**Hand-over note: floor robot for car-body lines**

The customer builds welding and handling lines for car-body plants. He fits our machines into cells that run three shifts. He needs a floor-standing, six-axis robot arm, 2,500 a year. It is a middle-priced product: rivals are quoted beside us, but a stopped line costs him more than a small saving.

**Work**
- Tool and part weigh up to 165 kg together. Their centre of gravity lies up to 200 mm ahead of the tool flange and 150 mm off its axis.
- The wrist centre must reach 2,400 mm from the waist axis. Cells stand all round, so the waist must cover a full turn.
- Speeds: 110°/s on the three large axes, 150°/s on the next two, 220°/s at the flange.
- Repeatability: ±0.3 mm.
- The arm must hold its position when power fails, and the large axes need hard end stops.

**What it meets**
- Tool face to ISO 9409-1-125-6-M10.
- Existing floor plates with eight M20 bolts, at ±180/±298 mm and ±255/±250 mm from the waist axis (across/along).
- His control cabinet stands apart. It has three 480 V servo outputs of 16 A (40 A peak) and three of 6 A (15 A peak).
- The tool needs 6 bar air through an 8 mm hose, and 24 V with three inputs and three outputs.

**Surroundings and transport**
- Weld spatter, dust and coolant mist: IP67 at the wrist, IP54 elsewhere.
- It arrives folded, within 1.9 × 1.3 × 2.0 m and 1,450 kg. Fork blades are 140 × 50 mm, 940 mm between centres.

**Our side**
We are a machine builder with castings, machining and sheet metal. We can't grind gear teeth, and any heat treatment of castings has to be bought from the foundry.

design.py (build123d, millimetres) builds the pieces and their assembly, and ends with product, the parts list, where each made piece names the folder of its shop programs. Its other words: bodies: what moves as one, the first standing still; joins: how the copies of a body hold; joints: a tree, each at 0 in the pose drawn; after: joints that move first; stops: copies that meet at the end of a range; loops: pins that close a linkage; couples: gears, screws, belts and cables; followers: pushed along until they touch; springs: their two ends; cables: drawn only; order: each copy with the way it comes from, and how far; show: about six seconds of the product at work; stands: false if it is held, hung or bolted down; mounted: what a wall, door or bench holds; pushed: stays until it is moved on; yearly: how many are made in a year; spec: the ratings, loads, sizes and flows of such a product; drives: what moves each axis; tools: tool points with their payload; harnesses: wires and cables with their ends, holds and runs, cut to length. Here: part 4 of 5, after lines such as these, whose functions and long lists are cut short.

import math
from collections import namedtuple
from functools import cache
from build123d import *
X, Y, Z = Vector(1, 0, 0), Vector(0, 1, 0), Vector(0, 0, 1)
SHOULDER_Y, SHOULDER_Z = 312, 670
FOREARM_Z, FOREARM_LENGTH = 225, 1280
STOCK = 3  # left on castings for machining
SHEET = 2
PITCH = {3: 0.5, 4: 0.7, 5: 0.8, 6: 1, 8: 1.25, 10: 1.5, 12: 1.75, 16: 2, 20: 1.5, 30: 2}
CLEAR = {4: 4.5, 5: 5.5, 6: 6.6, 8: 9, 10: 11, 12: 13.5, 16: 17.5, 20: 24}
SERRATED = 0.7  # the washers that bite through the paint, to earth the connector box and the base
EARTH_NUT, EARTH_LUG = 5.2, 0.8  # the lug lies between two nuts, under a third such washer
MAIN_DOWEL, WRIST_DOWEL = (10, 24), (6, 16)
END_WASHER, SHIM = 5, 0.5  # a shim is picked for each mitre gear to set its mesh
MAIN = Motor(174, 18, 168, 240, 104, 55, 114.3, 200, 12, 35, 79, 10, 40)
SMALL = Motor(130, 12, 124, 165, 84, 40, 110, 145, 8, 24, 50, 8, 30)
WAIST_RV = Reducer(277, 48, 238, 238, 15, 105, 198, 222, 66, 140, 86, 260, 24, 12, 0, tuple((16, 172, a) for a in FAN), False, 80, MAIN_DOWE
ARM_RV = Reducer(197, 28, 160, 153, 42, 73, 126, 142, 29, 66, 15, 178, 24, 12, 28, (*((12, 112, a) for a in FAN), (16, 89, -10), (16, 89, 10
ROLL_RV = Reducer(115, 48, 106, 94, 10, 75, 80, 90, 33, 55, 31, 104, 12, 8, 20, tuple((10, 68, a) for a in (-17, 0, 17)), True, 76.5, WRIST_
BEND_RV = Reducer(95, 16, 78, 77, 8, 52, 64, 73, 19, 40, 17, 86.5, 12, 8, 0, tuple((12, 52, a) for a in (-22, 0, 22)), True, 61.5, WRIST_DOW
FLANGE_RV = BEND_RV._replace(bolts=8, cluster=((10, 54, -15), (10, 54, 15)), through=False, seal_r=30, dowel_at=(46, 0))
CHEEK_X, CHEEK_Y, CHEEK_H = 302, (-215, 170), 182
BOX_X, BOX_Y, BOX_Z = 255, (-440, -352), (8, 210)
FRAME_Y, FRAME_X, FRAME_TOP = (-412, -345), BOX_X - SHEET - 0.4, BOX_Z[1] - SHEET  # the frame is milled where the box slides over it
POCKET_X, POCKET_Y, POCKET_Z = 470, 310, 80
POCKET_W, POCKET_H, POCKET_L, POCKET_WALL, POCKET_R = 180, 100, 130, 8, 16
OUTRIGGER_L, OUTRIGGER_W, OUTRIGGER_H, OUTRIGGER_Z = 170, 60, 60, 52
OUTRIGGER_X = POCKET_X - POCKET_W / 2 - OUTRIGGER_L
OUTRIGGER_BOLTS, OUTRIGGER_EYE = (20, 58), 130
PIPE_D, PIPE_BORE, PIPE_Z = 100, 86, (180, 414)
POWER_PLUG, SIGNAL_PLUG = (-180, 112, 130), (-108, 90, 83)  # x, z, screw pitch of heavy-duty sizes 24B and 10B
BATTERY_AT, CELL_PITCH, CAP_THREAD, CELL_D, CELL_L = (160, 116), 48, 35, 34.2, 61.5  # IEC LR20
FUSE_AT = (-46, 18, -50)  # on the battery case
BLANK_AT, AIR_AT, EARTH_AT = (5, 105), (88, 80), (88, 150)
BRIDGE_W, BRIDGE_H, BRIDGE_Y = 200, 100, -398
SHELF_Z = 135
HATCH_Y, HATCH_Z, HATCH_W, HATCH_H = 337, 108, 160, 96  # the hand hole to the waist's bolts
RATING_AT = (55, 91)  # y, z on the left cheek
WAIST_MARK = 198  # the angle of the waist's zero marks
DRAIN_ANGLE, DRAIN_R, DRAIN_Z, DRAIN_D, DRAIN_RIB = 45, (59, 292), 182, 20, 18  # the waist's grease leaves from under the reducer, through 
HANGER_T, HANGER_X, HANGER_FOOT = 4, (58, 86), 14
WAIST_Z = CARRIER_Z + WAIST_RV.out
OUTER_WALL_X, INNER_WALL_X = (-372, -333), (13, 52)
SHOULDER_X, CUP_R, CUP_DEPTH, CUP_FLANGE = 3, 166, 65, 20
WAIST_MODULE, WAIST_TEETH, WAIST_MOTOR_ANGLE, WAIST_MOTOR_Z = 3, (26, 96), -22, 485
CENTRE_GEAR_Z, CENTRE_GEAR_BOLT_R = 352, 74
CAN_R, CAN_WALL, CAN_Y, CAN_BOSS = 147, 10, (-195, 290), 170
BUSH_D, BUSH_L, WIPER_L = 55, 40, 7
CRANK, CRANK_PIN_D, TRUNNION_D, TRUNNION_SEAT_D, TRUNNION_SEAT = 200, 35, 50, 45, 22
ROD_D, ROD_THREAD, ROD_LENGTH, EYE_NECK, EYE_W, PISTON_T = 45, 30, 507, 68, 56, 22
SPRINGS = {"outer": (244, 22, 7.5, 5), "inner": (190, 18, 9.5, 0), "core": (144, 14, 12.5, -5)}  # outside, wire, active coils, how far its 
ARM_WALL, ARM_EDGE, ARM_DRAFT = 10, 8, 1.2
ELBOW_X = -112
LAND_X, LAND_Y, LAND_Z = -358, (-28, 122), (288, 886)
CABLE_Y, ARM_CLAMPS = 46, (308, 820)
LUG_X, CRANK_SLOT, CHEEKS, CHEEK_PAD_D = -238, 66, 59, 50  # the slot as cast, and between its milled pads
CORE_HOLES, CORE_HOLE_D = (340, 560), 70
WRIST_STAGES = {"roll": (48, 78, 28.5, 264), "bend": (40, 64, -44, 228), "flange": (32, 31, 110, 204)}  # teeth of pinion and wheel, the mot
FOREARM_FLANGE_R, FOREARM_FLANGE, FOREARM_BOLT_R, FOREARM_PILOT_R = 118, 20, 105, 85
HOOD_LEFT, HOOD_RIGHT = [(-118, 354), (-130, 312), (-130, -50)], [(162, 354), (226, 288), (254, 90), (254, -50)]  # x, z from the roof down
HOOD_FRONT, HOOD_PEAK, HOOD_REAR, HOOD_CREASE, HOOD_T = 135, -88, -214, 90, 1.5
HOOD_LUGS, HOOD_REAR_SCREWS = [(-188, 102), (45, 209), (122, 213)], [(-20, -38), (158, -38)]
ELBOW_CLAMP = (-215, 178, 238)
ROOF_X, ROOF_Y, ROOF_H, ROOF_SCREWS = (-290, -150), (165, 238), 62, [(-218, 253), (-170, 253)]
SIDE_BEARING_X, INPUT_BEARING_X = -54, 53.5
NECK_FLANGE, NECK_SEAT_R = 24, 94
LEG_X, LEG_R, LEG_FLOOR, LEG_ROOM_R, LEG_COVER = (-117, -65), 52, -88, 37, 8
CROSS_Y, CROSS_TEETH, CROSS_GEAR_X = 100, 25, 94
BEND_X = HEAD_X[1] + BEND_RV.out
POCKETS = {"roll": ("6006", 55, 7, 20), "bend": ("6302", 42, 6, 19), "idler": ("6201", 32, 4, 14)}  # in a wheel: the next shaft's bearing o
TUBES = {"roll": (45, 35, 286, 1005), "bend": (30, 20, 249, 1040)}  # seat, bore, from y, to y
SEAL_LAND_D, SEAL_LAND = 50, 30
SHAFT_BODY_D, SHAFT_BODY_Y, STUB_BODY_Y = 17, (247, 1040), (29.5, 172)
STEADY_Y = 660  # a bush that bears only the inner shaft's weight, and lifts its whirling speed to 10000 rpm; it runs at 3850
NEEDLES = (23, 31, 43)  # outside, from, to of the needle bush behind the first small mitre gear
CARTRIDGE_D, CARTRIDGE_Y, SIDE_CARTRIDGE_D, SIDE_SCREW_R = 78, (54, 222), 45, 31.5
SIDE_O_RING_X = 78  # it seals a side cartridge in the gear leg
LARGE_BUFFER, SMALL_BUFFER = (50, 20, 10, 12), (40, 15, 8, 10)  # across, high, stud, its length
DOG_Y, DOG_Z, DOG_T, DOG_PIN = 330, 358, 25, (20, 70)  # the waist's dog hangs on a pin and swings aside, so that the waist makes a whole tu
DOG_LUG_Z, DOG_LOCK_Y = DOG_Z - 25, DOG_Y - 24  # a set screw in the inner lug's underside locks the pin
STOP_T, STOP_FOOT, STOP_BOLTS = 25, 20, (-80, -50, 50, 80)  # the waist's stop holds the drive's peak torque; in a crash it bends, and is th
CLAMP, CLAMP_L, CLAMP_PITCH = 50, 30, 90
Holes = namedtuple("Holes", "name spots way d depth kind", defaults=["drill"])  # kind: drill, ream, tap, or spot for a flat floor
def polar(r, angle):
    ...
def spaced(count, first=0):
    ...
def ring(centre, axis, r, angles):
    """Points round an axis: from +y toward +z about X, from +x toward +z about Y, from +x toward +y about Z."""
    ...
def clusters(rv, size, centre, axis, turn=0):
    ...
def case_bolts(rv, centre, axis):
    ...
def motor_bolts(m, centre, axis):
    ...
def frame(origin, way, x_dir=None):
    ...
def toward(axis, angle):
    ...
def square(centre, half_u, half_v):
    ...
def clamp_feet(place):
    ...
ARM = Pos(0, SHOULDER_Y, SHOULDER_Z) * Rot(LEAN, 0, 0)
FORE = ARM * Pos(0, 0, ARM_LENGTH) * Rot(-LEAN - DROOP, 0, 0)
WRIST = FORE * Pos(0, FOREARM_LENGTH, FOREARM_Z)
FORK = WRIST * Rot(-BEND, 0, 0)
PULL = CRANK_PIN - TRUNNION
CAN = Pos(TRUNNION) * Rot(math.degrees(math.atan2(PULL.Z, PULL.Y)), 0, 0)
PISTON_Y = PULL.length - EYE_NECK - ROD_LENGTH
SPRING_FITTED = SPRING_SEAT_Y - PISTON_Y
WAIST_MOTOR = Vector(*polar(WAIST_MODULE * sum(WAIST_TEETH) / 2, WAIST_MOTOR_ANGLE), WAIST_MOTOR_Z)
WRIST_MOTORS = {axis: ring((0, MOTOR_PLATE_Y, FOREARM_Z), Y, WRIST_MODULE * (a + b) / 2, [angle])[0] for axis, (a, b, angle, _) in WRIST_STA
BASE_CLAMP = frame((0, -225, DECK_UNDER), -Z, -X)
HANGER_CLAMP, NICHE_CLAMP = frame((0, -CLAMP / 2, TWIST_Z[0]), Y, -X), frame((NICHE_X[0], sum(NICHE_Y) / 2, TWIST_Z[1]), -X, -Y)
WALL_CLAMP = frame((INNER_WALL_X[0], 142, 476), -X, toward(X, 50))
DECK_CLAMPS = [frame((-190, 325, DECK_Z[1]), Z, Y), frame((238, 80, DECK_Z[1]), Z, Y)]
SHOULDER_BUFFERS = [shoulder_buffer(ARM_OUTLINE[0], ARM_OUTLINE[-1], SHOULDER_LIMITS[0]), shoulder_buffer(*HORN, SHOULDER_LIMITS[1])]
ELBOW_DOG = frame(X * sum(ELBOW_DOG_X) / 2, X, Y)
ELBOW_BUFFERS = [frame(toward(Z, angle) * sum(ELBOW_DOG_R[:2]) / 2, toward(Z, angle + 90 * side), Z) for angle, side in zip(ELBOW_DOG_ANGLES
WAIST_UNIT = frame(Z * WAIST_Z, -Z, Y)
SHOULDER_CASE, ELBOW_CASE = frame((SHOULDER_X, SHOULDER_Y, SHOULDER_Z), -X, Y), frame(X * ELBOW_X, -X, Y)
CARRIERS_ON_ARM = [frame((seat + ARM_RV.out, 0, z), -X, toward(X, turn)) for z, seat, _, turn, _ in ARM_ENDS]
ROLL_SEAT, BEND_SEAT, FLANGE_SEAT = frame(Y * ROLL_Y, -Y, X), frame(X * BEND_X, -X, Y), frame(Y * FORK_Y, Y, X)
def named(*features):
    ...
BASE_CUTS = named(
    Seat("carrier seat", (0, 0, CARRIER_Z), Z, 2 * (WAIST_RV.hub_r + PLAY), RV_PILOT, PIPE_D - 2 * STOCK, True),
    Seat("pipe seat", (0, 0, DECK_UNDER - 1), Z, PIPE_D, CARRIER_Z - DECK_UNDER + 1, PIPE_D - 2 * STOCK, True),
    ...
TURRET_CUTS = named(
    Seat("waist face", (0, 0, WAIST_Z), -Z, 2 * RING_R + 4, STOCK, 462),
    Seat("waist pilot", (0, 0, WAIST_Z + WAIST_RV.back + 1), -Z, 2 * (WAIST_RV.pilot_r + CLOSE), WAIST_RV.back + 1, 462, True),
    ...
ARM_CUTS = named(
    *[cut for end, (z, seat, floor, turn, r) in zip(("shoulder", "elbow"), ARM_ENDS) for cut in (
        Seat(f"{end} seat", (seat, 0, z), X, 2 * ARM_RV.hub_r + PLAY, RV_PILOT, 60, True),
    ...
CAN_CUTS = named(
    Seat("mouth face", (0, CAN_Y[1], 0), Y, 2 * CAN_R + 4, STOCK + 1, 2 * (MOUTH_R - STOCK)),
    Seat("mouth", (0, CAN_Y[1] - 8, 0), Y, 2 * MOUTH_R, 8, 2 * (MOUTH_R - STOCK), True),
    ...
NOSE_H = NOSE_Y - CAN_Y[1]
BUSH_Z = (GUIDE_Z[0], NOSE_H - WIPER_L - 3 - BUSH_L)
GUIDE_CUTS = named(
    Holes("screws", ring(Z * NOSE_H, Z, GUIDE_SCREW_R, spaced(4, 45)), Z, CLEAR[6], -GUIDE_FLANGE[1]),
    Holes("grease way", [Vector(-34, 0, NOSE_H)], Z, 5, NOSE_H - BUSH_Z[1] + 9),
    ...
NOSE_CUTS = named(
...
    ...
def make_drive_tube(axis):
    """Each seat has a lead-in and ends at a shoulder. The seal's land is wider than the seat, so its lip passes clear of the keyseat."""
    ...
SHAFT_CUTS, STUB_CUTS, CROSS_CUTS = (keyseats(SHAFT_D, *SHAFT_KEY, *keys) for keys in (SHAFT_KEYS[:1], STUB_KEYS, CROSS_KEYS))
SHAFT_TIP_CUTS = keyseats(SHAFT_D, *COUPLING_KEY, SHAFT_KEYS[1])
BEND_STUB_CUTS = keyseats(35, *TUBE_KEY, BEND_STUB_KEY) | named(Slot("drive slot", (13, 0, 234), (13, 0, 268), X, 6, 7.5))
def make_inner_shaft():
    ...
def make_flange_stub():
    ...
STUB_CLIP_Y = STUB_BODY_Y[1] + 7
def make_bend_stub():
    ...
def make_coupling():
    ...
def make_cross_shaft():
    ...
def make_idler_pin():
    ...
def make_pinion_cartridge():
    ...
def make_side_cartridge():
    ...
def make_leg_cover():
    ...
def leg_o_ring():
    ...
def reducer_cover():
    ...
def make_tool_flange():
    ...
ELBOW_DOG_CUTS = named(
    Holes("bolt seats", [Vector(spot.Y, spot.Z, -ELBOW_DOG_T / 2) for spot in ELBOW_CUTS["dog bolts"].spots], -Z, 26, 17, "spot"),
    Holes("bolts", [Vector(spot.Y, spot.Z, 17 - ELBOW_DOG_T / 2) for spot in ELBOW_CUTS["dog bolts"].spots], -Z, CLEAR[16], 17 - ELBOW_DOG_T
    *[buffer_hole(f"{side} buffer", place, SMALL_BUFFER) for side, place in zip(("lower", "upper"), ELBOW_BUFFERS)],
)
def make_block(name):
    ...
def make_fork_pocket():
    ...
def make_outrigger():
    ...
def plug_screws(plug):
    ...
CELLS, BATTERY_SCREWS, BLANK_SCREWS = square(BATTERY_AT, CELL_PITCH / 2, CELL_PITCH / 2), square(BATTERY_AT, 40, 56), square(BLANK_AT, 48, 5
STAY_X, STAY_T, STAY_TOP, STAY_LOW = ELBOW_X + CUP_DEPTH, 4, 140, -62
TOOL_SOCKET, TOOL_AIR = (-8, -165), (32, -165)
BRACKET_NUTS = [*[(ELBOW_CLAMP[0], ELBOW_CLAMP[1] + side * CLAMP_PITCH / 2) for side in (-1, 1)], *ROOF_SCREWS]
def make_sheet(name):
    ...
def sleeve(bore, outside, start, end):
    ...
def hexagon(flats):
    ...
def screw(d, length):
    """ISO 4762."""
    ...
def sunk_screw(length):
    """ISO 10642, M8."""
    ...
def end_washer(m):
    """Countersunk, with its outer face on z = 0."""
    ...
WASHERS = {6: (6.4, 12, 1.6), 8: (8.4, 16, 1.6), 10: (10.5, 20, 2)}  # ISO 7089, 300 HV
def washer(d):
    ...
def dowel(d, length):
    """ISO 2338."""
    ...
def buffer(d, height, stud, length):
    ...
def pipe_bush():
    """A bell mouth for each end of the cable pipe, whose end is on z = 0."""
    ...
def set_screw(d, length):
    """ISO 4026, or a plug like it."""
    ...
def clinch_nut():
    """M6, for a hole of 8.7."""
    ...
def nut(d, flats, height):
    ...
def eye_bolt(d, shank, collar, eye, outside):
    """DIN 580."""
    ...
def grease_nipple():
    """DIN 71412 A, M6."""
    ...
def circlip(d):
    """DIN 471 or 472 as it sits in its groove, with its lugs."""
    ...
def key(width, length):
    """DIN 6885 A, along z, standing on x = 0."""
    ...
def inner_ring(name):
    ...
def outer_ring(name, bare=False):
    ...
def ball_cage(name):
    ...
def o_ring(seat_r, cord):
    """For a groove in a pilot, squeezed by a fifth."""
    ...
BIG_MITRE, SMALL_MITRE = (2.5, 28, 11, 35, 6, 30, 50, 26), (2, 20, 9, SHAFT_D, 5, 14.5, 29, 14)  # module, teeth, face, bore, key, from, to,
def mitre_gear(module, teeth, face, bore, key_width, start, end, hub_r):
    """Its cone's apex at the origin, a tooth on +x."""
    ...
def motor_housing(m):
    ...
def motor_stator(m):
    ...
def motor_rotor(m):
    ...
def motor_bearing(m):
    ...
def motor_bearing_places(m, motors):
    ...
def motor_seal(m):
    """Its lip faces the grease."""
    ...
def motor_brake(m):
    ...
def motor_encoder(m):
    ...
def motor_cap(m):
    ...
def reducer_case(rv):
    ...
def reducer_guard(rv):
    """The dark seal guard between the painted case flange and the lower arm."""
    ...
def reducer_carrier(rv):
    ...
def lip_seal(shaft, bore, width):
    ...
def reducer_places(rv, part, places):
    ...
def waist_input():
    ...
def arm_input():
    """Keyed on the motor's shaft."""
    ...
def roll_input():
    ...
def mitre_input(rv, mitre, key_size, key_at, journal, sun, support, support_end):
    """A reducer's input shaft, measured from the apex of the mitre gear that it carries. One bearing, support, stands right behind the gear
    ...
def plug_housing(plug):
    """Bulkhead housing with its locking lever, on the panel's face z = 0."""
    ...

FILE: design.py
def plug_insert(plug):
    half = plug[2] / 2
    with BuildPart() as insert:
        add(prism(rounded(oblong(-17, 17, 10 - half, half - 10, 3)), Z, -8, 22))
        cut(prism(rounded(oblong(-13, 13, 14 - half, half - 14, 2)), Z, 10, 22))
        with BuildSketch(Plane.XY.offset(10)), GridLocations(6, (2 * half - 40) / 11, 4, 12):
            Rectangle(2, 2)
        extrude(amount=9)
    return insert.part


def battery_case():
    with BuildPart() as case:
        add(prism(rounded(oblong(-52, 52, -63, 63, 6)), Z, 0, 4))
        add(prism(rounded(oblong(-46, 46, -46, 46, 8)), Z, 0, -CELL_L - 4))
        cut(*[rod((u, v, 4), -Z, CAP_THREAD, CELL_L + 5) for u, v in square((0, 0), CELL_PITCH / 2, CELL_PITCH / 2)])
        machine(named(Holes("screws", [Vector(u, v, 0) for u, v in square((0, 0), 40, 56)], -Z, CLEAR[4], -4)))
    return case.part


def battery_cap():
    with BuildPart() as cap:
        add(spun([(0, -1), (CAP_THREAD / 2, -1), (CAP_THREAD / 2, 4), (19, 4), (19, 10, 2), (0, 10)]))
        cut(prism(rounded(oblong(-9, 9, -1.2, 1.2)), Z, 7, 10))
    return cap.part


def bulkhead(bore, panel, length):
    """A feed-through, M16 x 1.5, on the panel's outer face z = 0."""
    with BuildPart() as fitting:
        add(rod((0, 0, -panel - 14), Z, 16, panel + 14 + length))
        add(prism(hexagon(20), Z, 0, 6))
        cut(rod((0, 0, length), -Z, *bore))
    return fitting.part


def clamp_block(bore):
    with BuildPart() as block:
        add(prism(rounded(oblong(-CLAMP / 2, CLAMP / 2, 0, CLAMP, 3)), Y, -CLAMP_L / 2 - 4, CLAMP_L / 2 + 4))
        add([prism(rounded(oblong(-CLAMP / 2 - 3, CLAMP / 2 + 3, 8, CLAMP + 3, 5)), Y, side * CLAMP_L / 2, side * (CLAMP_L / 2 + 4)) for side in (-1, 1)])
        cut(rod((0, -CLAMP_L, CLAMP / 2), Y, bore, 2 * CLAMP_L))
    return block.part


def core_plug():
    """Its barb snaps behind the wall."""
    r, behind = CORE_HOLE_D / 2, -ARM_WALL - 0.5
    return turned([(0, 0), (r - 3, 0), (r - 3, behind - 5), (r - 1, behind - 5), (r + 2, behind), (r, behind), (r, 0), (r + 4, 0), (r + 3, 2), (0, 2)])


# ---- Where the drives stand
def meshed(angle, wheel, teeth):
    """The turn of a pinion that stands at this angle from its wheel."""
    return angle + 180 + (180 + angle * wheel) / teeth


def heads(holes, grip=0, place=Location()):
    """Where screws stand that enter these holes through grip of other metal."""
    return [place * frame(spot + holes.way * grip, holes.way) for spot in holes.spots]


def keys(features, place):
    return [place * Pos((Vector(f.start) + Vector(f.end)) / 2) for name, f in features.items() if name.startswith("keyseat")]


O = (0, 0, 0)
ARM_CASES = [SHOULDER_CASE, FORE * ELBOW_CASE]
ARM_CARRIERS = [ARM * place for place in CARRIERS_ON_ARM]
ROLL_UNIT = WRIST * ROLL_SEAT
BEND_CASE, BEND_CARRIER = FORK * BEND_SEAT, WRIST * BEND_SEAT
FLANGE_UNIT = FORK * FLANGE_SEAT
TOOL = FLANGE_UNIT * Pos(0, 0, FLANGE_RV.out)
MAIN_MOTORS = [frame(WAIST_MOTOR, -Z, Y), frame((SHOULDER_X + CUP_DEPTH, SHOULDER_Y, SHOULDER_Z), -X, -Z), FORE * frame(X * (ELBOW_X + CUP_DEPTH), -X, -Y)]
MAIN_ROTORS = [frame(WAIST_MOTOR, -Z, toward(Z, meshed(WAIST_MOTOR_ANGLE, *WAIST_TEETH[::-1]))), *MAIN_MOTORS[1:]]
SMALL_MOTORS = [FORE * frame(spot, Y, side) for spot, side in zip(WRIST_MOTORS.values(), (X, X, -Z))]
SMALL_ROTORS = [FORE * frame(WRIST_MOTORS[axis], Y, toward(Y, meshed(angle, wheel, teeth))) for axis, (teeth, wheel, angle, _) in WRIST_STAGES.items()]
SHAFTS = FORE * frame(Z * FOREARM_Z, Y, X)
WHEELS = {axis: SHAFTS * Pos(0, 0, stage[3]) for axis, stage in WRIST_STAGES.items()}
POCKET_BEARINGS = {axis: WHEELS[axis] * Pos(0, 0, start) for axis, (_, _, start, _) in POCKETS.items() if axis in WHEELS}
STUBS = WRIST * frame(O, -Y, X)
BEND_INPUT = WRIST * frame(O, X, toward(X, 180 / BIG_MITRE[1]))
FLANGE_INPUT = FORK * frame(Y * CROSS_Y, Y, X)
CROSS = [FORK * frame(Y * y, -X, toward(X, 180 / SMALL_MITRE[1])) for y in (0, CROSS_Y)]
SIDE_CARTRIDGES = [FORK * frame(Y * y, -X, Y) for y in (0, CROSS_Y)]
IDLER = FORK * frame((LEG_FLOOR, CROSS_Y / 2, 0), -X, toward(X, -180 / SMALL_MITRE[1]))
IDLER_CLIPS = IDLER * Pos(0, 0, 24)
BEND_CAP = FORK * frame(X * BEND_X, X, Y)
LEG_LID = FORK * frame(X * LEG_X[0], -X, Y)

NOSE = CAN * frame(Y * CAN_Y[1], Y, X)
ROD = CAN * frame(Y * PISTON_Y, Y, X)
EYE = CAN * frame(Y * PULL.length, X, -Z)
TRUNNION_PINS = [frame(TURRET_CUTS[f"{side} trunnion face"].floor, way, Y) for side, way in (("outer", -X), ("inner", X))]
PIN_HEAD = ARM * frame((LUG_X, -CRANK, 0), -X, Z)
PIN_END = ARM * frame(ARM_CUTS["crank washer face"].floor, X)

PANEL = frame(Y * BOX_Y[0], -Y, X)
BATTERY = PANEL * Pos(*BATTERY_AT)

PANEL_SCREWS = [(*spot, 4) for spot in (*plug_screws(POWER_PLUG), *plug_screws(SIGNAL_PLUG), *BATTERY_SCREWS)] + [(*spot, SHEET) for spot in BLANK_SCREWS]
CORNERS = [(sx, sy) for sx in (-1, 1) for sy in (-1, 1)]
OUTRIGGERS = [frame((sx * OUTRIGGER_X, sy * POCKET_Y, OUTRIGGER_Z), Z, X * sx) for sx, sy in CORNERS]
LAND = ARM * frame(X * LAND_X, -X, Z)
CLAMPS = [BASE_CLAMP, NICHE_CLAMP, DECK_CLAMPS[1], DECK_CLAMPS[0], *[ARM * frame((LAND_X - SHEET, CABLE_Y, z), -X, Y) for z in ARM_CLAMPS], FORE * frame(ELBOW_CLAMP, Z, Y), HANGER_CLAMP, WALL_CLAMP]
TOOL_PORTS = [FORE * frame((*spot, STAY_LOW - 2 * STAY_T), -Z) for spot in (TOOL_SOCKET, TOOL_AIR)]
NIPPLES = [*heads(TURRET_CUTS["waist grease"]), *heads(TURRET_CUTS["shoulder grease"]), *heads(ELBOW_CUTS["elbow grease"], 0, FORE), heads(ELBOW_CUTS["gearbox grease"], 0, FORE)[0],
           *heads(BEND_CAP_CUTS["grease"], 0, BEND_CAP), *[at for pin in TRUNNION_PINS for at in heads(TRUNNION_PIN_CUTS["grease"], 0, pin)], *heads(CRANK_PIN_CUTS["grease"], 0, PIN_HEAD),
           *heads(FOREARM_CUTS["grease"], 0, FORE * Pos(0, 0, FOREARM_Z)), *heads(FORK_CUTS["flange grease"], 0, FORK), *heads(GUIDE_CUTS["grease"], 0, NOSE)]
TRUNK_D, ARM_BUNDLE_D, BRANCH_D = 25, 21, 14  # the clamps' bores, each under its bundle's size
PINION_ENDS = [rotor * Pos(0, 0, max(GEARS[f"{axis.capitalize()} pinion"].span[1], m.reach + 0.5 + END_WASHER))
               for axis, m, rotor in zip(("waist", *WRIST_STAGES), (MAIN, SMALL, SMALL, SMALL), (MAIN_ROTORS[0], *SMALL_ROTORS))]
WAIST_DOG = frame((0, DOG_Y, DOG_Z), -Y, X)
SIDE_BEARING, INPUT_BEARING = WRIST * frame(X * SIDE_BEARING_X, X), WRIST * frame(X * INPUT_BEARING_X, X)
LUG_Z = -SHEET - EARTH_NUT
FLOOR = Location()
DOWELS = {  # each is pressed into a link, and clocks a reducer's case or carrier, or the forearm, on it
    "Main dowel": [("Base-1", FLOOR, BASE_CUTS["carrier dowel"]), ("Turret-1", FLOOR, TURRET_CUTS["waist dowel"]), ("Turret-1", FLOOR, TURRET_CUTS["case dowel"]),
                   ("Lower arm-1", ARM, ARM_CUTS["shoulder dowel"]), ("Lower arm-1", ARM, ARM_CUTS["elbow dowel"]), ("Elbow housing-1", FORE, ELBOW_CUTS["case dowel"]),
                   ("Elbow housing-1", FORE, ELBOW_CUTS["forearm dowel"])],
    "Wrist dowel": [("Forearm-1", FORE * Pos(0, 0, FOREARM_Z), FOREARM_CUTS["carrier dowel"]), ("Wrist neck-1", WRIST, NECK_CUTS["case dowel"]), ("Wrist neck-1", WRIST, NECK_CUTS["carrier dowel"]),
                    ("Wrist fork-1", FORK, FORK_CUTS["bend dowel"]), ("Wrist fork-1", FORK, FORK_CUTS["flange dowel"]), ("Tool flange-1", TOOL, TOOL_FLANGE_CUTS["carrier dowel"])],
}


def make_spring(which):
    outside, wire, _, set_back = SPRINGS[which]
    return sleeve(outside - 2 * wire, outside, 0, SPRING_FITTED + set_back)


def copies(shape, *places):
    return [place * shape for group in places for place in group]


def shifted(places, *levels):
    return [place * Pos(0, 0, z) for place in places for z in levels]


if __name__ == "__main__":
    small_bearings = shifted(CROSS, 33, CROSS_GEAR_X - 11)
    neck_bolts = [ROLL_UNIT * frame(spot, -Z) for spot in case_bolts(ROLL_RV, -Z * NECK_FLANGE, Z)]
    forearm_bolts = heads(ELBOW_CUTS["forearm bolts"], FOREARM_FLANGE, FORE)
    dowels = {name: [heads(hole, -hole.depth, place)[0] for _, place, hole in places] for name, places in DOWELS.items()}
    stub_bearings = shifted([STUBS], CARTRIDGE_Y[0], CARTRIDGE_Y[1] - 12)
    trunnion_bearings = [CAN * frame(CAN_CUTS[f"{side} bearing"].floor, CAN_CUTS[f"{side} bearing"].way) for side in ("left", "right")]
    assembly = Compound(children=[
        Location() * make_base(),  # Base-1
        frame(Y * HATCH_Y, Y, -X) * make_sheet("Base hatch"),  # Base hatch-1
        *copies(screw(6, 12), heads(BASE_CUTS["hatch screws"], SHEET)),  # Hatch screw
        frame((-CHEEK_X, RATING_AT[0], -STOCK), toward(Y, 178.5), -Y) * Pos(0, RATING_AT[1] + STOCK) * make_sheet("Rating plate"),  # Rating plate-1
        frame((0, -DOG_Y, FRAME_TOP), -Y, X) * make_block("Waist stop"),  # Waist stop-1
        *copies(screw(12, 45), heads(BASE_CUTS["stop bolts"], STOP_FOOT)),  # Stop bolt
        *copies(make_outrigger(), OUTRIGGERS),  # Outrigger
        *copies(make_fork_pocket(), [frame((sx * POCKET_X, sy * POCKET_Y, POCKET_Z + POCKET_H / 2 - 4), Y, X) for sx, sy in CORNERS]),  # Fork pocket
        *copies(screw(16, 90), heads(BASE_CUTS["outrigger bolts"], OUTRIGGER_H)),  # Outrigger bolt
        *copies(eye_bolt(16, 27, 35, 35, 63), [place * Pos(OUTRIGGER_EYE, 0, OUTRIGGER_H) for place in OUTRIGGERS]),  # Lifting eye
        PANEL * Pos(0, 0, -SHEET) * make_sheet("Connector box"),  # Connector box-1
        *copies(screw(6, 16), heads(BASE_CUTS["left box screws"], BOX_X - FRAME_X), heads(BASE_CUTS["right box screws"], BOX_X - FRAME_X + SERRATED)[:1], heads(BASE_CUTS["right box screws"], BOX_X - FRAME_X + 4)[1:]),  # Box screw
        Pos(BOX_X, 0, SHELF_Z) * make_sheet("Shelf"),  # Shelf-1
        Pos(0, BRIDGE_Y, BOX_Z[1] + BRIDGE_H) * make_sheet("Cable bridge"),  # Cable bridge-1
        *copies(screw(8, 20), heads(BASE_CUTS["bridge screws"], SHEET + 4)),  # Bridge screw
        PANEL * Pos(*POWER_PLUG[:2]) * plug_housing(POWER_PLUG),  # Power socket-1
        PANEL * Pos(*POWER_PLUG[:2]) * plug_insert(POWER_PLUG),  # Power insert-1
        PANEL * Pos(*SIGNAL_PLUG[:2]) * plug_housing(SIGNAL_PLUG),  # Signal socket-1
        PANEL * Pos(*SIGNAL_PLUG[:2]) * plug_insert(SIGNAL_PLUG),  # Signal insert-1
        PANEL * Pos(*BLANK_AT) * make_sheet("Blank plate"),  # Blank plate-1
        BATTERY * battery_case(),  # Battery case-1
        *copies(rod(-Z, -Z, CELL_D, CELL_L), [PANEL * Pos(*spot) for spot in CELLS]),  # Cell
        BATTERY * frame(FUSE_AT, -X, Z) * prism(rounded(oblong(-13, 13, -5, 5, 2)), Z, 0, 8),  # Cell fuse-1
        *copies(battery_cap(), [PANEL * Pos(*spot) for spot in CELLS]),  # Battery cap
        *copies(screw(4, 12), [PANEL * Pos(spot) for spot in PANEL_SCREWS]),  # Panel screw
        *copies(nut(4, 7, 3.2), [PANEL * Pos(*spot[:2], -SHEET - 3.2) for spot in PANEL_SCREWS]),  # Panel nut
        *copies(sleeve(6.4, 11, 0, SERRATED), [PANEL * Pos(*EARTH_AT)], heads(BASE_CUTS["right box screws"], BOX_X - FRAME_X)[:1], [PANEL * Pos(*EARTH_AT, LUG_Z - EARTH_LUG - SERRATED)]),  # Earth washer
        PANEL * Pos(*EARTH_AT, SERRATED) * screw(6, 20),  # Earth stud-1
        *copies(nut(6, 10, EARTH_NUT), shifted([PANEL * Pos(*EARTH_AT) * Rot(0, 0, 30)], LUG_Z, LUG_Z - EARTH_LUG - SERRATED - EARTH_NUT)),  # Earth nut
        PANEL * Pos(*AIR_AT) * bulkhead((8, 40), SHEET, 16),  # Air inlet-1
        TOOL_PORTS[1] * bulkhead((8, 40), STAY_T, 16),  # Air outlet-1
        TOOL_PORTS[0] * bulkhead((10, 10), STAY_T, 18),  # Tool socket-1
        *copies(nut(16, 20, 5), [PANEL * Pos(*AIR_AT, -SHEET - 5)], shifted(TOOL_PORTS, -STAY_T - 5)),  # Bulkhead nut
        heads(BASE_CUTS["drain"])[0] * set_screw(DRAIN_D, 12),  # Drain plug-1
        frame(Y * (-CLAMP / 2 - HANGER_T), Y, -X) * make_sheet("Trunk hanger"),  # Trunk hanger-1
        *copies(screw(6, 16), heads(BASE_CUTS["hanger screws"], HANGER_T)),  # Hanger screw
        Location() * make_cable_pipe(),  # Cable pipe-1
        *copies(pipe_bush(), [frame(Z * z, way) for z, way in zip(PIPE_Z, (-Z, Z))]),  # Pipe bush
        Pos(0, 0, 397) * lip_seal(PIPE_D, 130, 12),  # Pipe seal-1

        WAIST_UNIT * reducer_case(WAIST_RV),  # Waist case-1
        frame((*polar(WAIST_RV.flange_r - 1, WAIST_MARK), WAIST_Z - WAIST_RV.flange + 12), toward(Z, WAIST_MARK), toward(Z, WAIST_MARK + 90)) * make_sheet("Zero plate"),  # Zero plate-1
        WAIST_UNIT * reducer_carrier(WAIST_RV),  # Waist carrier-1
        frame(Z * WAIST_Z, -Z, X) * waist_input(),  # Waist input-1
        *reducer_places(WAIST_RV, "bearing", [WAIST_UNIT]),  # Waist main bearing
        *reducer_places(WAIST_RV, "disc", [WAIST_UNIT]),  # Waist disc
        *reducer_places(WAIST_RV, "crank", [WAIST_UNIT]),  # Waist crank
        *reducer_places(WAIST_RV, "seal", [WAIST_UNIT]),  # Waist seal
        *reducer_places(WAIST_RV, "O-ring", [WAIST_UNIT]),  # Waist O-ring
        *reducer_places(WAIST_RV, "face", [WAIST_UNIT]),  # Waist face O-ring
        *copies(screw(16, 55), heads(BASE_CUTS["carrier bolts"])),  # Waist carrier bolt
        *copies(screw(12, 70), heads(TURRET_CUTS["waist bolts"], WAIST_RV.flange)),  # Waist case bolt
        Pos(0, 0, CENTRE_GEAR_Z) * make_gear("Centre gear"),  # Centre gear-1
        *copies(screw(8, 25), heads(CENTRE_GEAR_CUTS["bolts"], 0, Pos(0, 0, CENTRE_GEAR_Z))),  # Centre gear bolt
        Pos(0, 0, CENTRE_GEAR_Z + 28) * inner_ring("6824"),  # Inner ring 6824-1
        Pos(0, 0, CENTRE_GEAR_Z + 28) * outer_ring("6824"),  # Outer ring 6824-1
        MAIN_ROTORS[0] * make_gear("Waist pinion"),  # Waist pinion-1
        PINION_ENDS[0] * end_washer(MAIN),  # Waist end washer-1
        PINION_ENDS[0] * sunk_screw(70),  # Waist pinion bolt-1
        Location() * make_turret(),  # Turret-1
        WAIST_DOG * make_block("Waist dog"),  # Waist dog-1
        WAIST_DOG * Pos(0, 0, -DOG_PIN[1] / 2) * dowel(*DOG_PIN),  # Dog pin-1
        frame((0, DOG_LOCK_Y, DOG_Z - DOG_PIN[0] / 2 - 12), -Z) * set_screw(8, 12),  # Dog lock screw-1
        *copies(buffer(*LARGE_BUFFER), SHOULDER_BUFFERS),  # Shoulder buffer
        frame(X * OUTER_WALL_X[0], -X, Z) * make_sheet("Cable guard"),  # Cable guard-1
        *copies(screw(8, 16), heads(TURRET_CUTS["guard screws"], 4)),  # Guard screw
        frame(TURRET_CUTS["eye bolt"].spots[0], -X, Z) * eye_bolt(12, 20.5, 30, 30, 54),  # Turret eye-1

        *copies(motor_housing(MAIN), MAIN_MOTORS),  # Main motor housing
        *copies(motor_stator(MAIN), MAIN_MOTORS),  # Main motor stator
        *copies(motor_rotor(MAIN), MAIN_ROTORS),  # Main motor rotor
        *copies(motor_bearing(MAIN), motor_bearing_places(MAIN, MAIN_MOTORS)),  # Main motor bearing
        *copies(motor_brake(MAIN), MAIN_MOTORS),  # Main motor brake
        *copies(motor_encoder(MAIN), MAIN_MOTORS),  # Main motor encoder
        *copies(motor_cap(MAIN), MAIN_MOTORS),  # Main motor cap
        *copies(o_ring(MAIN.pilot / 2, 2), shifted(MAIN_MOTORS, 3)),  # Main motor O-ring
        *copies(motor_seal(MAIN), MAIN_MOTORS),  # Main motor seal
        *copies(screw(12, 35), [place * frame(spot, -Z) for place in MAIN_MOTORS for spot in motor_bolts(MAIN, -Z * MAIN.plate, Z)]),  # Main motor bolt

        *copies(reducer_case(ARM_RV), ARM_CASES),  # Arm case
        *copies(reducer_guard(ARM_RV), ARM_CASES),  # Arm seal guard
        *copies(reducer_carrier(ARM_RV), ARM_CARRIERS),  # Arm carrier
        *copies(arm_input(), shifted(MAIN_ROTORS[1:], CUP_DEPTH)),  # Arm input
        *copies(screw(8, 70), shifted(MAIN_ROTORS[1:], CUP_DEPTH + ARM_RV.out - 5)),  # Draw bolt
        *reducer_places(ARM_RV, "bearing", ARM_CASES),  # Arm main bearing
        *reducer_places(ARM_RV, "disc", ARM_CARRIERS),  # Arm disc
        *reducer_places(ARM_RV, "crank", ARM_CARRIERS),  # Arm crank
        *reducer_places(ARM_RV, "seal", ARM_CASES),  # Arm seal
        *reducer_places(ARM_RV, "O-ring", ARM_CASES),  # Arm O-ring
        *reducer_places(ARM_RV, "face", ARM_CARRIERS),  # Arm face O-ring
        *copies(screw(12, 70), heads(TURRET_CUTS["case bolts"]), heads(ELBOW_CUTS["case bolts"], 0, FORE)),  # Arm case bolt
        *copies(screw(12, 45), heads(ELBOW_CUTS["rim bolts"], 0, FORE)),  # Rim bolt
        ARM * make_lower_arm(),  # Lower arm-1
        *copies(screw(12, 120), heads(ARM_CUTS["shoulder bolts"], 0, ARM)),  # Shoulder bolt
        *copies(screw(16, 130), heads(ARM_CUTS["shoulder main bolts"], 0, ARM)),  # Shoulder main bolt
        *copies(screw(12, 55), heads(ARM_CUTS["elbow bolts"], 0, ARM)),  # Elbow bolt
        *copies(screw(16, 60), heads(ARM_CUTS["elbow main bolts"], 0, ARM)),  # Elbow main bolt
        *copies(set_screw(10, 12), heads(ARM_CUTS["shoulder grease outlet"], 0, ARM), heads(ARM_CUTS["elbow grease outlet"], 0, ARM), heads(TURRET_CUTS["waist grease outlet"])),  # Grease plug
        *copies(core_plug(), [ARM * place for place in core_holes()]),  # Core plug
        LAND * make_sheet("Cable plate"),  # Cable plate-1
        *copies(screw(6, 12), heads(ARM_CUTS["plate screws"], SHEET, ARM)),  # Plate screw
        LAND * Pos(0, 0, SHEET) * make_sheet("Cable cover"),  # Cable cover-1
        *copies(screw(6, 16), heads(ARM_CUTS["cover screws"], SHEET + 4, ARM)),  # Cover screw

        CAN * make_balancer_can(),  # Balancer can-1
        NOSE * make_balancer_nose(),  # Balancer nose-1
        *copies(screw(10, 35), heads(NOSE_CUTS["bolts"], 0, NOSE)),  # Nose bolt
        NOSE * make_rod_guide(),  # Rod guide-1
        *copies(make_rod_bush(), shifted([NOSE], *BUSH_Z)),  # Rod bush
        NOSE * frame(Z * NOSE_H, -Z) * lip_seal(ROD_D, BUSH_D, WIPER_L),  # Rod wiper-1
        *copies(screw(6, 16), heads(GUIDE_CUTS["screws"], 0, NOSE)),  # Guide screw
        CAN * frame(Y * CAN_Y[0], -Y, X) * make_sheet("Balancer lid"),  # Balancer lid-1
        *copies(screw(6, 12), heads(CAN_CUTS["lid screws"], SHEET, CAN)),  # Lid screw
        *copies(screw(12, 12), heads(CAN_CUTS["plug"], 0, CAN)),  # Can plug
        ROD * make_balancer_rod(),  # Balancer rod-1
        ROD * make_piston(),  # Piston-1
        ROD * Pos(0, 0, -PISTON_T - 24) * nut(ROD_THREAD, 46, 24),  # Piston nut-1
        ROD * Pos(0, 0, -SPRINGS["outer"][3]) * make_spring("outer"),  # Outer spring-1
        ROD * make_spring("inner"),  # Inner spring-1
        ROD * Pos(0, 0, -SPRINGS["core"][3]) * make_spring("core"),  # Core spring-1
        EYE * make_rod_eye(),  # Rod eye-1
        EYE * Pos(0, 20 - EYE_NECK, ROD_THREAD / 2 + 12) * set_screw(8, 12),  # Rod lock screw-1
        EYE * Pos(0, 0, -18) * inner_ring("NA6907"),  # Inner ring NA6907-1
        EYE * Pos(0, 0, -18) * outer_ring("NA6907"),  # Outer ring NA6907-1
        *copies(make_crank_spacer(), [EYE * frame(way * 18, way) for way in (Z, -Z)]),  # Crank spacer
        PIN_HEAD * make_crank_pin(),  # Crank pin-1
        PIN_END * sleeve(CLEAR[10], 46, 0, 4),  # Crank washer-1
        PIN_END * Pos(0, 0, 4) * screw(10, 20),  # Crank screw-1
        *copies(make_trunnion_pin(), TRUNNION_PINS),  # Trunnion pin
        *copies(screw(6, 16), *[heads(TRUNNION_PIN_CUTS["screws"], 0, pin) for pin in TRUNNION_PINS]),  # Trunnion screw
        *copies(inner_ring("NA4909"), trunnion_bearings),  # Inner ring NA4909
        *copies(outer_ring("NA4909"), trunnion_bearings),  # Outer ring NA4909

        FORE * make_elbow_housing(),  # Elbow housing-1
        FORE * ELBOW_DOG * make_block("Elbow dog"),  # Elbow dog-1
        *copies(screw(16, 50), heads(ELBOW_DOG_CUTS["bolts"], 0, FORE * ELBOW_DOG)),  # Dog bolt
        *copies(buffer(*SMALL_BUFFER), [FORE * ELBOW_DOG * place for place in ELBOW_BUFFERS]),  # Elbow buffer
        heads(ELBOW_CUTS["gearbox grease"], 0, FORE)[1] * screw(6, 10),  # Drain screw-1
        *copies(motor_housing(SMALL), SMALL_MOTORS),  # Wrist motor housing
        *copies(motor_stator(SMALL), SMALL_MOTORS),  # Wrist motor stator
        *copies(motor_rotor(SMALL), SMALL_ROTORS),  # Wrist motor rotor
        *copies(motor_bearing(SMALL), motor_bearing_places(SMALL, SMALL_MOTORS)),  # Wrist motor bearing
        *copies(motor_brake(SMALL), SMALL_MOTORS),  # Wrist motor brake
        *copies(motor_encoder(SMALL), SMALL_MOTORS),  # Wrist motor encoder
        *copies(motor_cap(SMALL), SMALL_MOTORS),  # Wrist motor cap
        *copies(o_ring(SMALL.pilot / 2, 2), shifted(SMALL_MOTORS, 3)),  # Wrist motor O-ring
        *copies(motor_seal(SMALL), SMALL_MOTORS),  # Wrist motor seal
        *copies(screw(8, 25), heads(ELBOW_CUTS["wrist motor bolts"], SMALL.plate, FORE)),  # Wrist motor bolt
        SMALL_ROTORS[0] * make_gear("Roll pinion"),  # Roll pinion-1
        SMALL_ROTORS[1] * make_gear("Bend pinion"),  # Bend pinion-1
        SMALL_ROTORS[2] * make_gear("Flange pinion"),  # Flange pinion-1
        *copies(end_washer(SMALL), PINION_ENDS[1:]),  # Wrist end washer
        PINION_ENDS[1] * sunk_screw(80),  # Roll pinion bolt-1
        PINION_ENDS[2] * sunk_screw(40),  # Bend pinion bolt-1
        PINION_ENDS[3] * sunk_screw(20),  # Flange pinion bolt-1
        WHEELS["roll"] * make_gear("Roll wheel"),  # Roll wheel-1
        WHEELS["bend"] * make_gear("Bend wheel"),  # Bend wheel-1
        WHEELS["flange"] * make_gear("Flange wheel"),  # Flange wheel-1
        SHAFTS * Pos(0, 0, FOREARM_BEARING[1]) * inner_ring("6012"),  # Inner ring 6012-1
        SHAFTS * Pos(0, 0, FOREARM_BEARING[1]) * outer_ring("6012"),  # Outer ring 6012-1
        SHAFTS * frame(Z * FOREARM_BEARING[1], -Z, X) * make_sheet("Bearing retainer"),  # Bearing retainer-1
        *copies(screw(5, 16), heads(FOREARM_CUTS["retainer screws"], 4, FORE * Pos(0, 0, FOREARM_Z))),  # Retainer screw
        SHAFTS * Pos(0, 0, FOREARM_BEARING[2]) * circlip(60),  # Hub circlip-1
        POCKET_BEARINGS["roll"] * inner_ring("6006"),  # Inner ring 6006-1
        POCKET_BEARINGS["roll"] * outer_ring("6006"),  # Outer ring 6006-1
        POCKET_BEARINGS["roll"] * frame(O, -Z, X) * circlip(-55),  # Roll wheel circlip-1
        POCKET_BEARINGS["bend"] * inner_ring("6302"),  # Inner ring 6302-1
        POCKET_BEARINGS["bend"] * outer_ring("6302", bare=True),  # Outer ring 6302-1
        POCKET_BEARINGS["bend"] * ball_cage("6302"),  # Ball cage 6302-1
        POCKET_BEARINGS["bend"] * frame(O, -Z, X) * circlip(-42),  # Bend wheel circlip-1
        SHAFTS * make_drive_tube("roll"),  # Roll tube-1
        SHAFTS * make_drive_tube("bend"),  # Bend tube-1
        SHAFTS * Pos(0, 0, STEADY_Y) * sleeve(SHAFT_BODY_D + 0.06, TUBES["bend"][1] - 0.04, -10, 10),  # Steady bush-1
        SHAFTS * make_inner_shaft(),  # Inner shaft-1
        *copies(key(*COUPLING_KEY), keys(SHAFT_TIP_CUTS, SHAFTS)),  # Coupling key
        *copies(key(*TUBE_KEY), keys(tube_cuts("roll"), SHAFTS), keys(tube_cuts("bend"), SHAFTS), keys(BEND_STUB_CUTS, STUBS), keys(BEND_STUB_CUTS, BEND_INPUT)),  # Tube key
        *copies(key(*SHAFT_KEY), keys(SHAFT_CUTS, SHAFTS), keys(CROSS_CUTS, FLANGE_INPUT)[:1], keys(STUB_CUTS, STUBS), keys(CROSS_CUTS, CROSS[0]), keys(CROSS_CUTS, CROSS[1])),  # Shaft key
        FORE * Pos(0, 0, FOREARM_Z) * make_forearm(),  # Forearm-1
        SHAFTS * Pos(0, 0, FOREARM_SEAL_Y) * o_ring(FOREARM_PILOT_R, 2),  # Forearm O-ring-1
        SHAFTS * frame(Z * (TUBE_SEAL_Y + 10), -Z) * lip_seal(SEAL_LAND_D, 100, 10),  # Tube seal-1
        *copies(washer(10), forearm_bolts),  # Forearm washer
        *copies(screw(10, 40), shifted(forearm_bolts, WASHERS[10][2])),  # Forearm bolt
        FORE * Pos(0, 0, HOOD_LEFT[0][1]) * make_sheet("Hood"),  # Hood-1
        *copies(screw(6, 10), heads(ELBOW_CUTS["hood screws"], HOOD_T, FORE), [FORE * frame((x, HOOD_REAR - HOOD_T, z), -Y) for x, z in HOOD_REAR_SCREWS]),  # Hood screw
        FORE * frame(X * STAY_X, X, Y) * make_sheet("Hood stay"),  # Hood stay-1
        FORE * Pos(0, 0, ELBOW_CLAMP[2] - 4) * make_sheet("Clamp bracket"),  # Clamp bracket-1
        FORE * Pos(0, 0, ELBOW_CLAMP[2]) * make_sheet("Clamp roof"),  # Clamp roof-1
        *copies(screw(6, 12), [FORE * Pos(*spot, ELBOW_CLAMP[2] + SHEET) for spot in ROOF_SCREWS]),  # Roof screw
        *copies(clinch_nut(), [FORE * frame((x, HOOD_REAR + STAY_T, z), Y) for x, z in HOOD_REAR_SCREWS], [FORE * frame((*spot, ELBOW_CLAMP[2] - 4), -Z) for spot in BRACKET_NUTS], [frame(spot - Y * HANGER_T, -Y) for spot in clamp_feet(HANGER_CLAMP)]),  # Clinch nut
        *copies(screw(8, 20), heads(ELBOW_CUTS["stay screws"], STAY_T, FORE), heads(ELBOW_CUTS["bracket screws"], 4, FORE)),  # Bracket screw

        ROLL_UNIT * reducer_case(ROLL_RV),  # Roll case-1
        ROLL_UNIT * reducer_carrier(ROLL_RV),  # Roll carrier-1
        ROLL_UNIT * roll_input(),  # Roll input-1
        *reducer_places(ROLL_RV, "bearing", [ROLL_UNIT]),  # Roll main bearing
        *reducer_places(ROLL_RV, "disc", [ROLL_UNIT]),  # Roll disc
        *reducer_places(ROLL_RV, "crank", [ROLL_UNIT]),  # Roll crank
        *reducer_places(ROLL_RV, "seal", [ROLL_UNIT]),  # Roll seal
        *reducer_places(ROLL_RV, "O-ring", [ROLL_UNIT]),  # Roll O-ring
        *reducer_places(ROLL_RV, "face", [ROLL_UNIT]),  # Roll face O-ring
        *copies(screw(10, 100), [ROLL_UNIT * frame(spot, -Z) for spot in clusters(ROLL_RV, 10, Z * (10.5 - ROLL_RV.back), Z)]),  # Roll carrier bolt
        WRIST * make_wrist_neck(),  # Wrist neck-1
        *copies(washer(8), neck_bolts),  # Neck washer
        *copies(screw(8, 40), shifted(neck_bolts, WASHERS[8][2])),  # Neck bolt
        STUBS * make_pinion_cartridge(),  # Pinion cartridge-1
        *copies(screw(5, 16), heads(CARTRIDGE_CUTS["screws"], 0, STUBS)),  # Cartridge screw
        STUBS * make_bend_stub(),  # Bend stub-1
        *copies(inner_ring("6908"), stub_bearings),  # Inner ring 6908
        *copies(outer_ring("6908"), stub_bearings),  # Outer ring 6908
        STUBS * Pos(0, 0, CARTRIDGE_Y[1]) * circlip(40),  # Large circlip-1
        STUBS * make_flange_stub(),  # Flange stub-1
        STUBS * sleeve(SHAFT_BODY_D + 0.04, *NEEDLES),  # Stub bush-1
        STUBS * Pos(0, 0, STUB_BODY_Y[1]) * inner_ring("6902"),  # Inner ring 6902-1
        STUBS * Pos(0, 0, STUB_BODY_Y[1]) * outer_ring("6902"),  # Outer ring 6902-1
        STUBS * Pos(0, 0, STUB_CLIP_Y) * circlip(-28),  # Stub circlip-1
        STUBS * make_coupling(),  # Coupling-1
        *copies(mitre_gear(*BIG_MITRE), [STUBS, BEND_INPUT]),  # Large mitre gear

        *copies(mitre_gear(*SMALL_MITRE), [STUBS, *CROSS, FLANGE_INPUT]),  # Small mitre gear
        *copies(sleeve(35.2, 45, 0, SHIM), shifted([STUBS, BEND_INPUT], BIG_MITRE[6])),  # Large shim
        *copies(sleeve(15.2, 21, 0, SHIM), shifted([STUBS, *CROSS, FLANGE_INPUT], SMALL_MITRE[6])),  # Small shim
        SIDE_BEARING * inner_ring("6909"),  # Inner ring 6909-1
        SIDE_BEARING * outer_ring("6909"),  # Outer ring 6909-1
        SIDE_BEARING * Pos(0, 0, 12) * circlip(-68),  # Side circlip-1
        SIDE_BEARING * frame(-Z, -Z) * lip_seal(SIDE_CARTRIDGE_D, 62, 7),  # Side seal-1
        INPUT_BEARING * inner_ring("16010"),  # Inner ring 16010-1
        INPUT_BEARING * outer_ring("16010"),  # Outer ring 16010-1

        FORK * make_wrist_fork(),  # Wrist fork-1
        BEND_CASE * reducer_case(BEND_RV),  # Bend case-1
        BEND_CARRIER * reducer_carrier(BEND_RV),  # Bend carrier-1
        BEND_INPUT * mitre_input(BEND_RV, BIG_MITRE, TUBE_KEY, BEND_STUB_KEY, (109, 122), 79, "16010", INPUT_BEARING_X + 10),  # Bend input-1
        *reducer_places(BEND_RV, "bearing", [BEND_CASE]),  # Bend main bearing
        *reducer_places(BEND_RV, "disc", [BEND_CARRIER]),  # Bend disc
        *reducer_places(BEND_RV, "crank", [BEND_CARRIER]),  # Bend crank
        *reducer_places(BEND_RV, "seal", [BEND_CASE]),  # Bend seal
        *reducer_places(BEND_RV, "O-ring", [BEND_CASE]),  # Bend O-ring
        *reducer_places(BEND_RV, "face", [BEND_CARRIER]),  # Bend face O-ring
        *copies(screw(12, 80), [BEND_CARRIER * frame(spot, -Z) for spot in clusters(BEND_RV, 12, Z * (12.5 - BEND_RV.back), Z)]),  # Bend carrier bolt
        BEND_CAP * reducer_cover(),  # Bend cap-1
        *copies(screw(8, 35), heads(BEND_CAP_CUTS["bolts"], 0, BEND_CAP)),  # Bend case bolt
        *copies(make_side_cartridge(), SIDE_CARTRIDGES),  # Side cartridge
        *copies(o_ring(SIDE_CARTRIDGE_D / 2, 2), shifted(SIDE_CARTRIDGES, SIDE_O_RING_X)),  # Side O-ring
        *copies(screw(4, 12), heads(FORK_CUTS["cartridge screws"], 6, FORK)),  # Side cartridge screw
        *copies(make_cross_shaft(), CROSS),  # Cross shaft
        *copies(inner_ring("6202"), small_bearings),  # Inner ring 6202
        *copies(outer_ring("6202"), small_bearings),  # Outer ring 6202
        *copies(make_gear("Cross gear"), shifted(CROSS, CROSS_GEAR_X)),  # Cross gear
        IDLER * make_idler_pin(),  # Idler pin-1
        IDLER_CLIPS * frame(Z * IDLER_SPAN[0], -Z, X) * make_gear("Idler gear"),  # Idler gear-1
        IDLER * Pos(0, 0, 14) * inner_ring("6201"),  # Inner ring 6201-1
        IDLER * Pos(0, 0, 14) * outer_ring("6201"),  # Outer ring 6201-1
        *copies(circlip(15), shifted(CROSS, CROSS_GEAR_X + 18)),  # Cross circlip
        IDLER_CLIPS * circlip(12),  # Small circlip-1
        IDLER_CLIPS * circlip(-32),  # Idler circlip-1
        LEG_LID * make_leg_cover(),  # Leg cover-1
        LEG_LID * leg_o_ring(),  # Leg O-ring-1
        *copies(screw(5, 16), heads(LEG_COVER_CUTS["screws"], 0, LEG_LID)),  # Leg cover screw
        FLANGE_UNIT * reducer_case(FLANGE_RV),  # Flange case-1
        FLANGE_UNIT * reducer_carrier(FLANGE_RV),  # Flange carrier-1
        FLANGE_INPUT * mitre_input(FLANGE_RV, SMALL_MITRE, SHAFT_KEY, CROSS_KEYS[0], (39, 52), 91, "6807", 39),  # Flange input-1
        FORK * frame(FORK_CUTS["input bearing"].floor, Y) * inner_ring("6807"),  # Inner ring 6807-1
        FORK * frame(FORK_CUTS["input bearing"].floor, Y) * outer_ring("6807"),  # Outer ring 6807-1
        *reducer_places(FLANGE_RV, "bearing", [FLANGE_UNIT]),  # Flange main bearing
        *reducer_places(FLANGE_RV, "disc", [FLANGE_UNIT]),  # Flange disc
        *reducer_places(FLANGE_RV, "crank", [FLANGE_UNIT]),  # Flange crank
        *reducer_places(FLANGE_RV, "seal", [FLANGE_UNIT]),  # Flange seal
        *reducer_places(FLANGE_RV, "O-ring", [FLANGE_UNIT]),  # Flange O-ring
        *reducer_places(FLANGE_RV, "face", [FLANGE_UNIT]),  # Flange face O-ring
        *copies(screw(8, 35), heads(FORK_CUTS["flange bolts"], FLANGE_RV.flange, FORK)),  # Flange case bolt
        TOOL * make_tool_flange(),  # Tool flange-1
        *copies(screw(10, 20), heads(TOOL_FLANGE_CUTS["bolts"], 0, TOOL)),  # Tool flange bolt

        *copies(set_screw(6, 8), heads(NECK_CUTS["grease outlet"], 0, WRIST), heads(TOOL_FLANGE_CUTS["grease outlet"], 0, TOOL), heads(NECK_CUTS["bend grease outlet"], 0, WRIST), heads(FORK_CUTS["leg grease outlet"], 0, FORK)),  # Wrist grease plug
        *copies(dowel(*MAIN_DOWEL), dowels["Main dowel"]),  # Main dowel
        *copies(dowel(*WRIST_DOWEL), dowels["Wrist dowel"]),  # Wrist dowel
        *copies(grease_nipple(), NIPPLES),  # Grease nipple
        *copies(make_sheet("Cable saddle"), shifted(CLAMPS, CLAMP)),  # Cable saddle
        *copies(screw(6, 12), [place * Pos(side * CLAMP_PITCH / 2, 0, SHEET) for place in CLAMPS for side in (-1, 1)]),  # Saddle screw
        *copies(clamp_block(TRUNK_D), CLAMPS[:2], [HANGER_CLAMP]),  # Trunk grommet
        *copies(clamp_block(BRANCH_D), CLAMPS[2:3]),  # Branch grommet
        *copies(clamp_block(ARM_BUNDLE_D), CLAMPS[3:7], [WALL_CLAMP]),  # Arm grommet
    ])


# ---- The product
def spot_on(place, *local):
    return [round(v, 3) for v in (place * Pos(*local or O)).position]


def way_on(place, way=Z):
    return [round(v, 6) for v in (place * Pos(way)).position - place.position]


def n(name, first=1, last=None):
    """The names of copies."""
    return [f"{name}-{k}" for k in range(first, (last or first) + 1)]


def each(*names):
    return [f"{name}-1" for name in names]


def set_of(name, k, count):
    """The k-th set of count copies."""
    return n(name, count * (k - 1) + 1, count * k)


def case_side(joint, k=1):
    return n(f"{joint} case", k) + set_of(f"{joint} main bearing", k, 2) + n(f"{joint} seal", k) + n(f"{joint} O-ring", k) + n("Arm seal guard", k) * (joint == "Arm")


def carrier_side(joint, k=1):
    return n(f"{joint} carrier", k) + set_of(f"{joint} disc", k, 2) + set_of(f"{joint} crank", k, 3) + n(f"{joint} face O-ring", k)


def reducer(joint, k=1):
    return case_side(joint, k) + carrier_side(joint, k) + n(f"{joint} input", k)


def motor_shell(size, k):
    return [f"{size} motor {part}-{k}" for part in ("housing", "stator", "brake", "encoder", "cap", "O-ring", "seal")] + set_of(f"{size} motor bearing", k, 2)


def motor(size, k):
    return motor_shell(size, k) + n(f"{size} motor rotor", k)


def bearing(name, k=1):
    return n(f"Inner ring {name}", k) + n(f"Outer ring {name}", k)


GROMMETS = n("Trunk grommet", 1, 2) + n("Branch grommet") + n("Arm grommet", 1, 4) + n("Trunk grommet", 3) + n("Arm grommet", 5)


def clamp(k):
    return [GROMMETS[k - 1], *n("Cable saddle", k), *set_of("Saddle screw", k, 2)]


def thread(d, start, end, male=False, pitch=None):
    return {"male": male, "d": d, "pitch": pitch or PITCH[d], "from": list(start), "to": list(end)}


YELLOW, GREY, BLACK = "#f6d414 paint", "#3b3f47 paint", "#17181a paint"


def reducer_pieces(joint, rv, name, finish, grams):
    threads = {
        "case": [thread(rv.bolt, spot, spot + Z * rv.tapped) for spot in case_bolts(rv, O, Z) if rv.tapped],
        "carrier": [thread(d, spot, spot - Z * 2 * d) for d in (10, 12, 16) for spot in clusters(rv, d, Z * rv.out, Z) if not rv.through],
        "input": [thread(8, spot, spot + Z * 16) for spot in ring(Z * (WAIST_Z - CENTRE_GEAR_Z), Z, CENTRE_GEAR_BOLT_R, spaced(6)) if rv is WAIST_RV],
    }
    steel = {f"{joint} {part}": {"bought": name, "material": "steel", "finish": finish if part == "case" else "bright steel", "grams": g, "threads": threads.get(part, [])}
             for part, g in zip(("case", "carrier", "input", "main bearing", "disc", "crank"), grams)}
    return steel | {f"{joint} {part}": {"bought": name, "material": "rubber NBR", "finish": "black rubber"} for part in ("seal", "O-ring", "face O-ring")}


def motor_pieces(size, name, grams):
    looks = {"housing": ("aluminium", BLACK), "stator": ("steel", "copper"), "rotor": ("steel", "bright steel"), "bearing": ("steel", "bright steel"), "brake": ("steel", "blackened steel"),
             "encoder": ("aluminium", "aluminium"), "cap": ("PC", "#c4221c plastic"), "O-ring": ("rubber NBR", "black rubber"), "seal": ("rubber NBR", "black rubber")}
    return {f"{size} motor {part}": {"bought": name, "material": material, "finish": finish, "grams": g} for (part, (material, finish)), g in zip(looks.items(), grams)}


# 42CrMo4 is bought quenched and tempered. The foundry solution-treats and ages the A356 castings to T6, 80 HB at least, before they are machined;
# the shop has no such step for their routes
MADE = [
    ("cast iron", GREY, ["Base"]),
    ("ductile iron", YELLOW, ["Turret", "Lower arm", "Elbow housing", "Balancer can", "Balancer nose"]),
    ("cast iron", "blackened steel", ["Rod guide"]),
    ("aluminium A356", YELLOW, ["Forearm", "Wrist neck", "Wrist fork"]),
    ("aluminium 6061-T6", YELLOW, ["Leg cover"]),
    ("structural steel S355", BLACK, ["Fork pocket", "Outrigger", "Waist dog", "Waist stop", "Elbow dog"]),
    ("aluminium 5052-H32", "aluminium", ["Rating plate", "Zero plate"]),
    ("mild steel S235", "bright steel", ["Bearing retainer"]),
    ("steel DC01", GREY, ["Connector box", "Blank plate", "Base hatch"]),
    ("structural steel S355", GREY, ["Cable bridge", "Shelf"]),
    ("steel DC01", YELLOW, ["Cable saddle", "Cable plate", "Balancer lid", "Hood", "Clamp roof"]),
    ("mild steel S235", YELLOW, ["Cable guard", "Cable cover", "Clamp bracket"]),
    ("mild steel S235", BLACK, ["Hood stay", "Trunk hanger"]),
    ("case-hardening steel 16MnCr5", "bright steel", [*GEARS, "Flange stub"]),
    ("alloy steel 42CrMo4", "bright steel", ["Roll tube", "Bend tube", "Inner shaft", "Bend stub", "Cross shaft", "Idler pin", "Coupling"]),
    ("alloy steel 42CrMo4", "chrome", ["Balancer rod"]),
    ("alloy steel 42CrMo4", "blackened steel", ["Trunnion pin", "Crank pin"]),
    ("steel C45", "blackened steel", ["Piston", "Rod eye", "Tool flange", "Cable pipe"]),
    ("steel C45", "bright steel", ["Pinion cartridge", "Side cartridge"]),
    ("phosphor bronze", "bronze", ["Rod bush", "Crank spacer"]),
    ("spring steel", "blackened steel", ["Outer spring", "Inner spring", "Core spring"]),
]
SCREWS = {
    "M4x12": ["Panel screw", "Side cartridge screw"], "M5x16": ["Cartridge screw", "Leg cover screw", "Retainer screw"], "M6x10": ["Hood screw", "Drain screw"], "M6x12": ["Plate screw", "Lid screw", "Saddle screw", "Hatch screw", "Roof screw"],
    "M6x16": ["Box screw", "Cover screw", "Trunnion screw", "Hanger screw", "Guide screw"], "M6x20": ["Earth stud"], "M8x16": ["Guard screw"], "M8x20": ["Bridge screw", "Bracket screw"], "M8x25": ["Wrist motor bolt", "Centre gear bolt"],
    "M8x35": ["Flange case bolt", "Bend case bolt"], "M8x40": ["Neck bolt"], "M8x70": ["Draw bolt"], "M10x20": ["Crank screw", "Tool flange bolt"], "M10x35": ["Nose bolt"], "M10x40": ["Forearm bolt"],
    "M10x100": ["Roll carrier bolt"], "M12x12": ["Can plug"], "M12x35": ["Main motor bolt"], "M12x45": ["Rim bolt", "Stop bolt"], "M12x55": ["Elbow bolt"], "M12x70": ["Waist case bolt", "Arm case bolt"], "M12x80": ["Bend carrier bolt"], "M12x120": ["Shoulder bolt"],
    "M16x50": ["Dog bolt"], "M16x55": ["Waist carrier bolt"], "M16x60": ["Elbow main bolt"], "M16x90": ["Outrigger bolt"], "M16x130": ["Shoulder main bolt"],
}
RATIOS = {"waist": 51, "arm": 201, "roll": 81, "bend": 93, "flange": 105}
ARM_REDUCER, BEND_REDUCER = "cycloidal reducer with main bearings, 4410 N m, 201:1", "cycloidal reducer with main bearings and end cover, 980 N m, 93:1"
PIECES = {
    **{name: {"folder": name.lower().replace(" ", "_"), "material": material, "finish": finish} for material, finish, names in MADE for name in names},
    **{name: {"bought": f"ISO4762 {size}", "finish": "blackened steel"} for size, names in SCREWS.items() for name in names},
    **reducer_pieces("Waist", WAIST_RV, "hollow cycloidal reducer with main bearings, 4900 N m, 51:1", BLACK, (47000, 64000, 4100, 4000, 16000, 2700)),
    **reducer_pieces("Arm", ARM_RV, ARM_REDUCER, YELLOW, (22000, 21000, 1200, 1100, 7500, 1700)),
    **reducer_pieces("Roll", ROLL_RV, "hollow cycloidal reducer with main bearings, 1080 N m, 81:1", BLACK, (8300, 4900, 1100, 270, 2300, 250)),
    **reducer_pieces("Bend", BEND_RV, BEND_REDUCER, BLACK, (2300, 2800, 630, 180, 820, 180)),
    **reducer_pieces("Flange", FLANGE_RV, "cycloidal reducer with main bearings, 600 N m, 105:1", BLACK, (2300, 3000, 490, 180, 820, 180)),
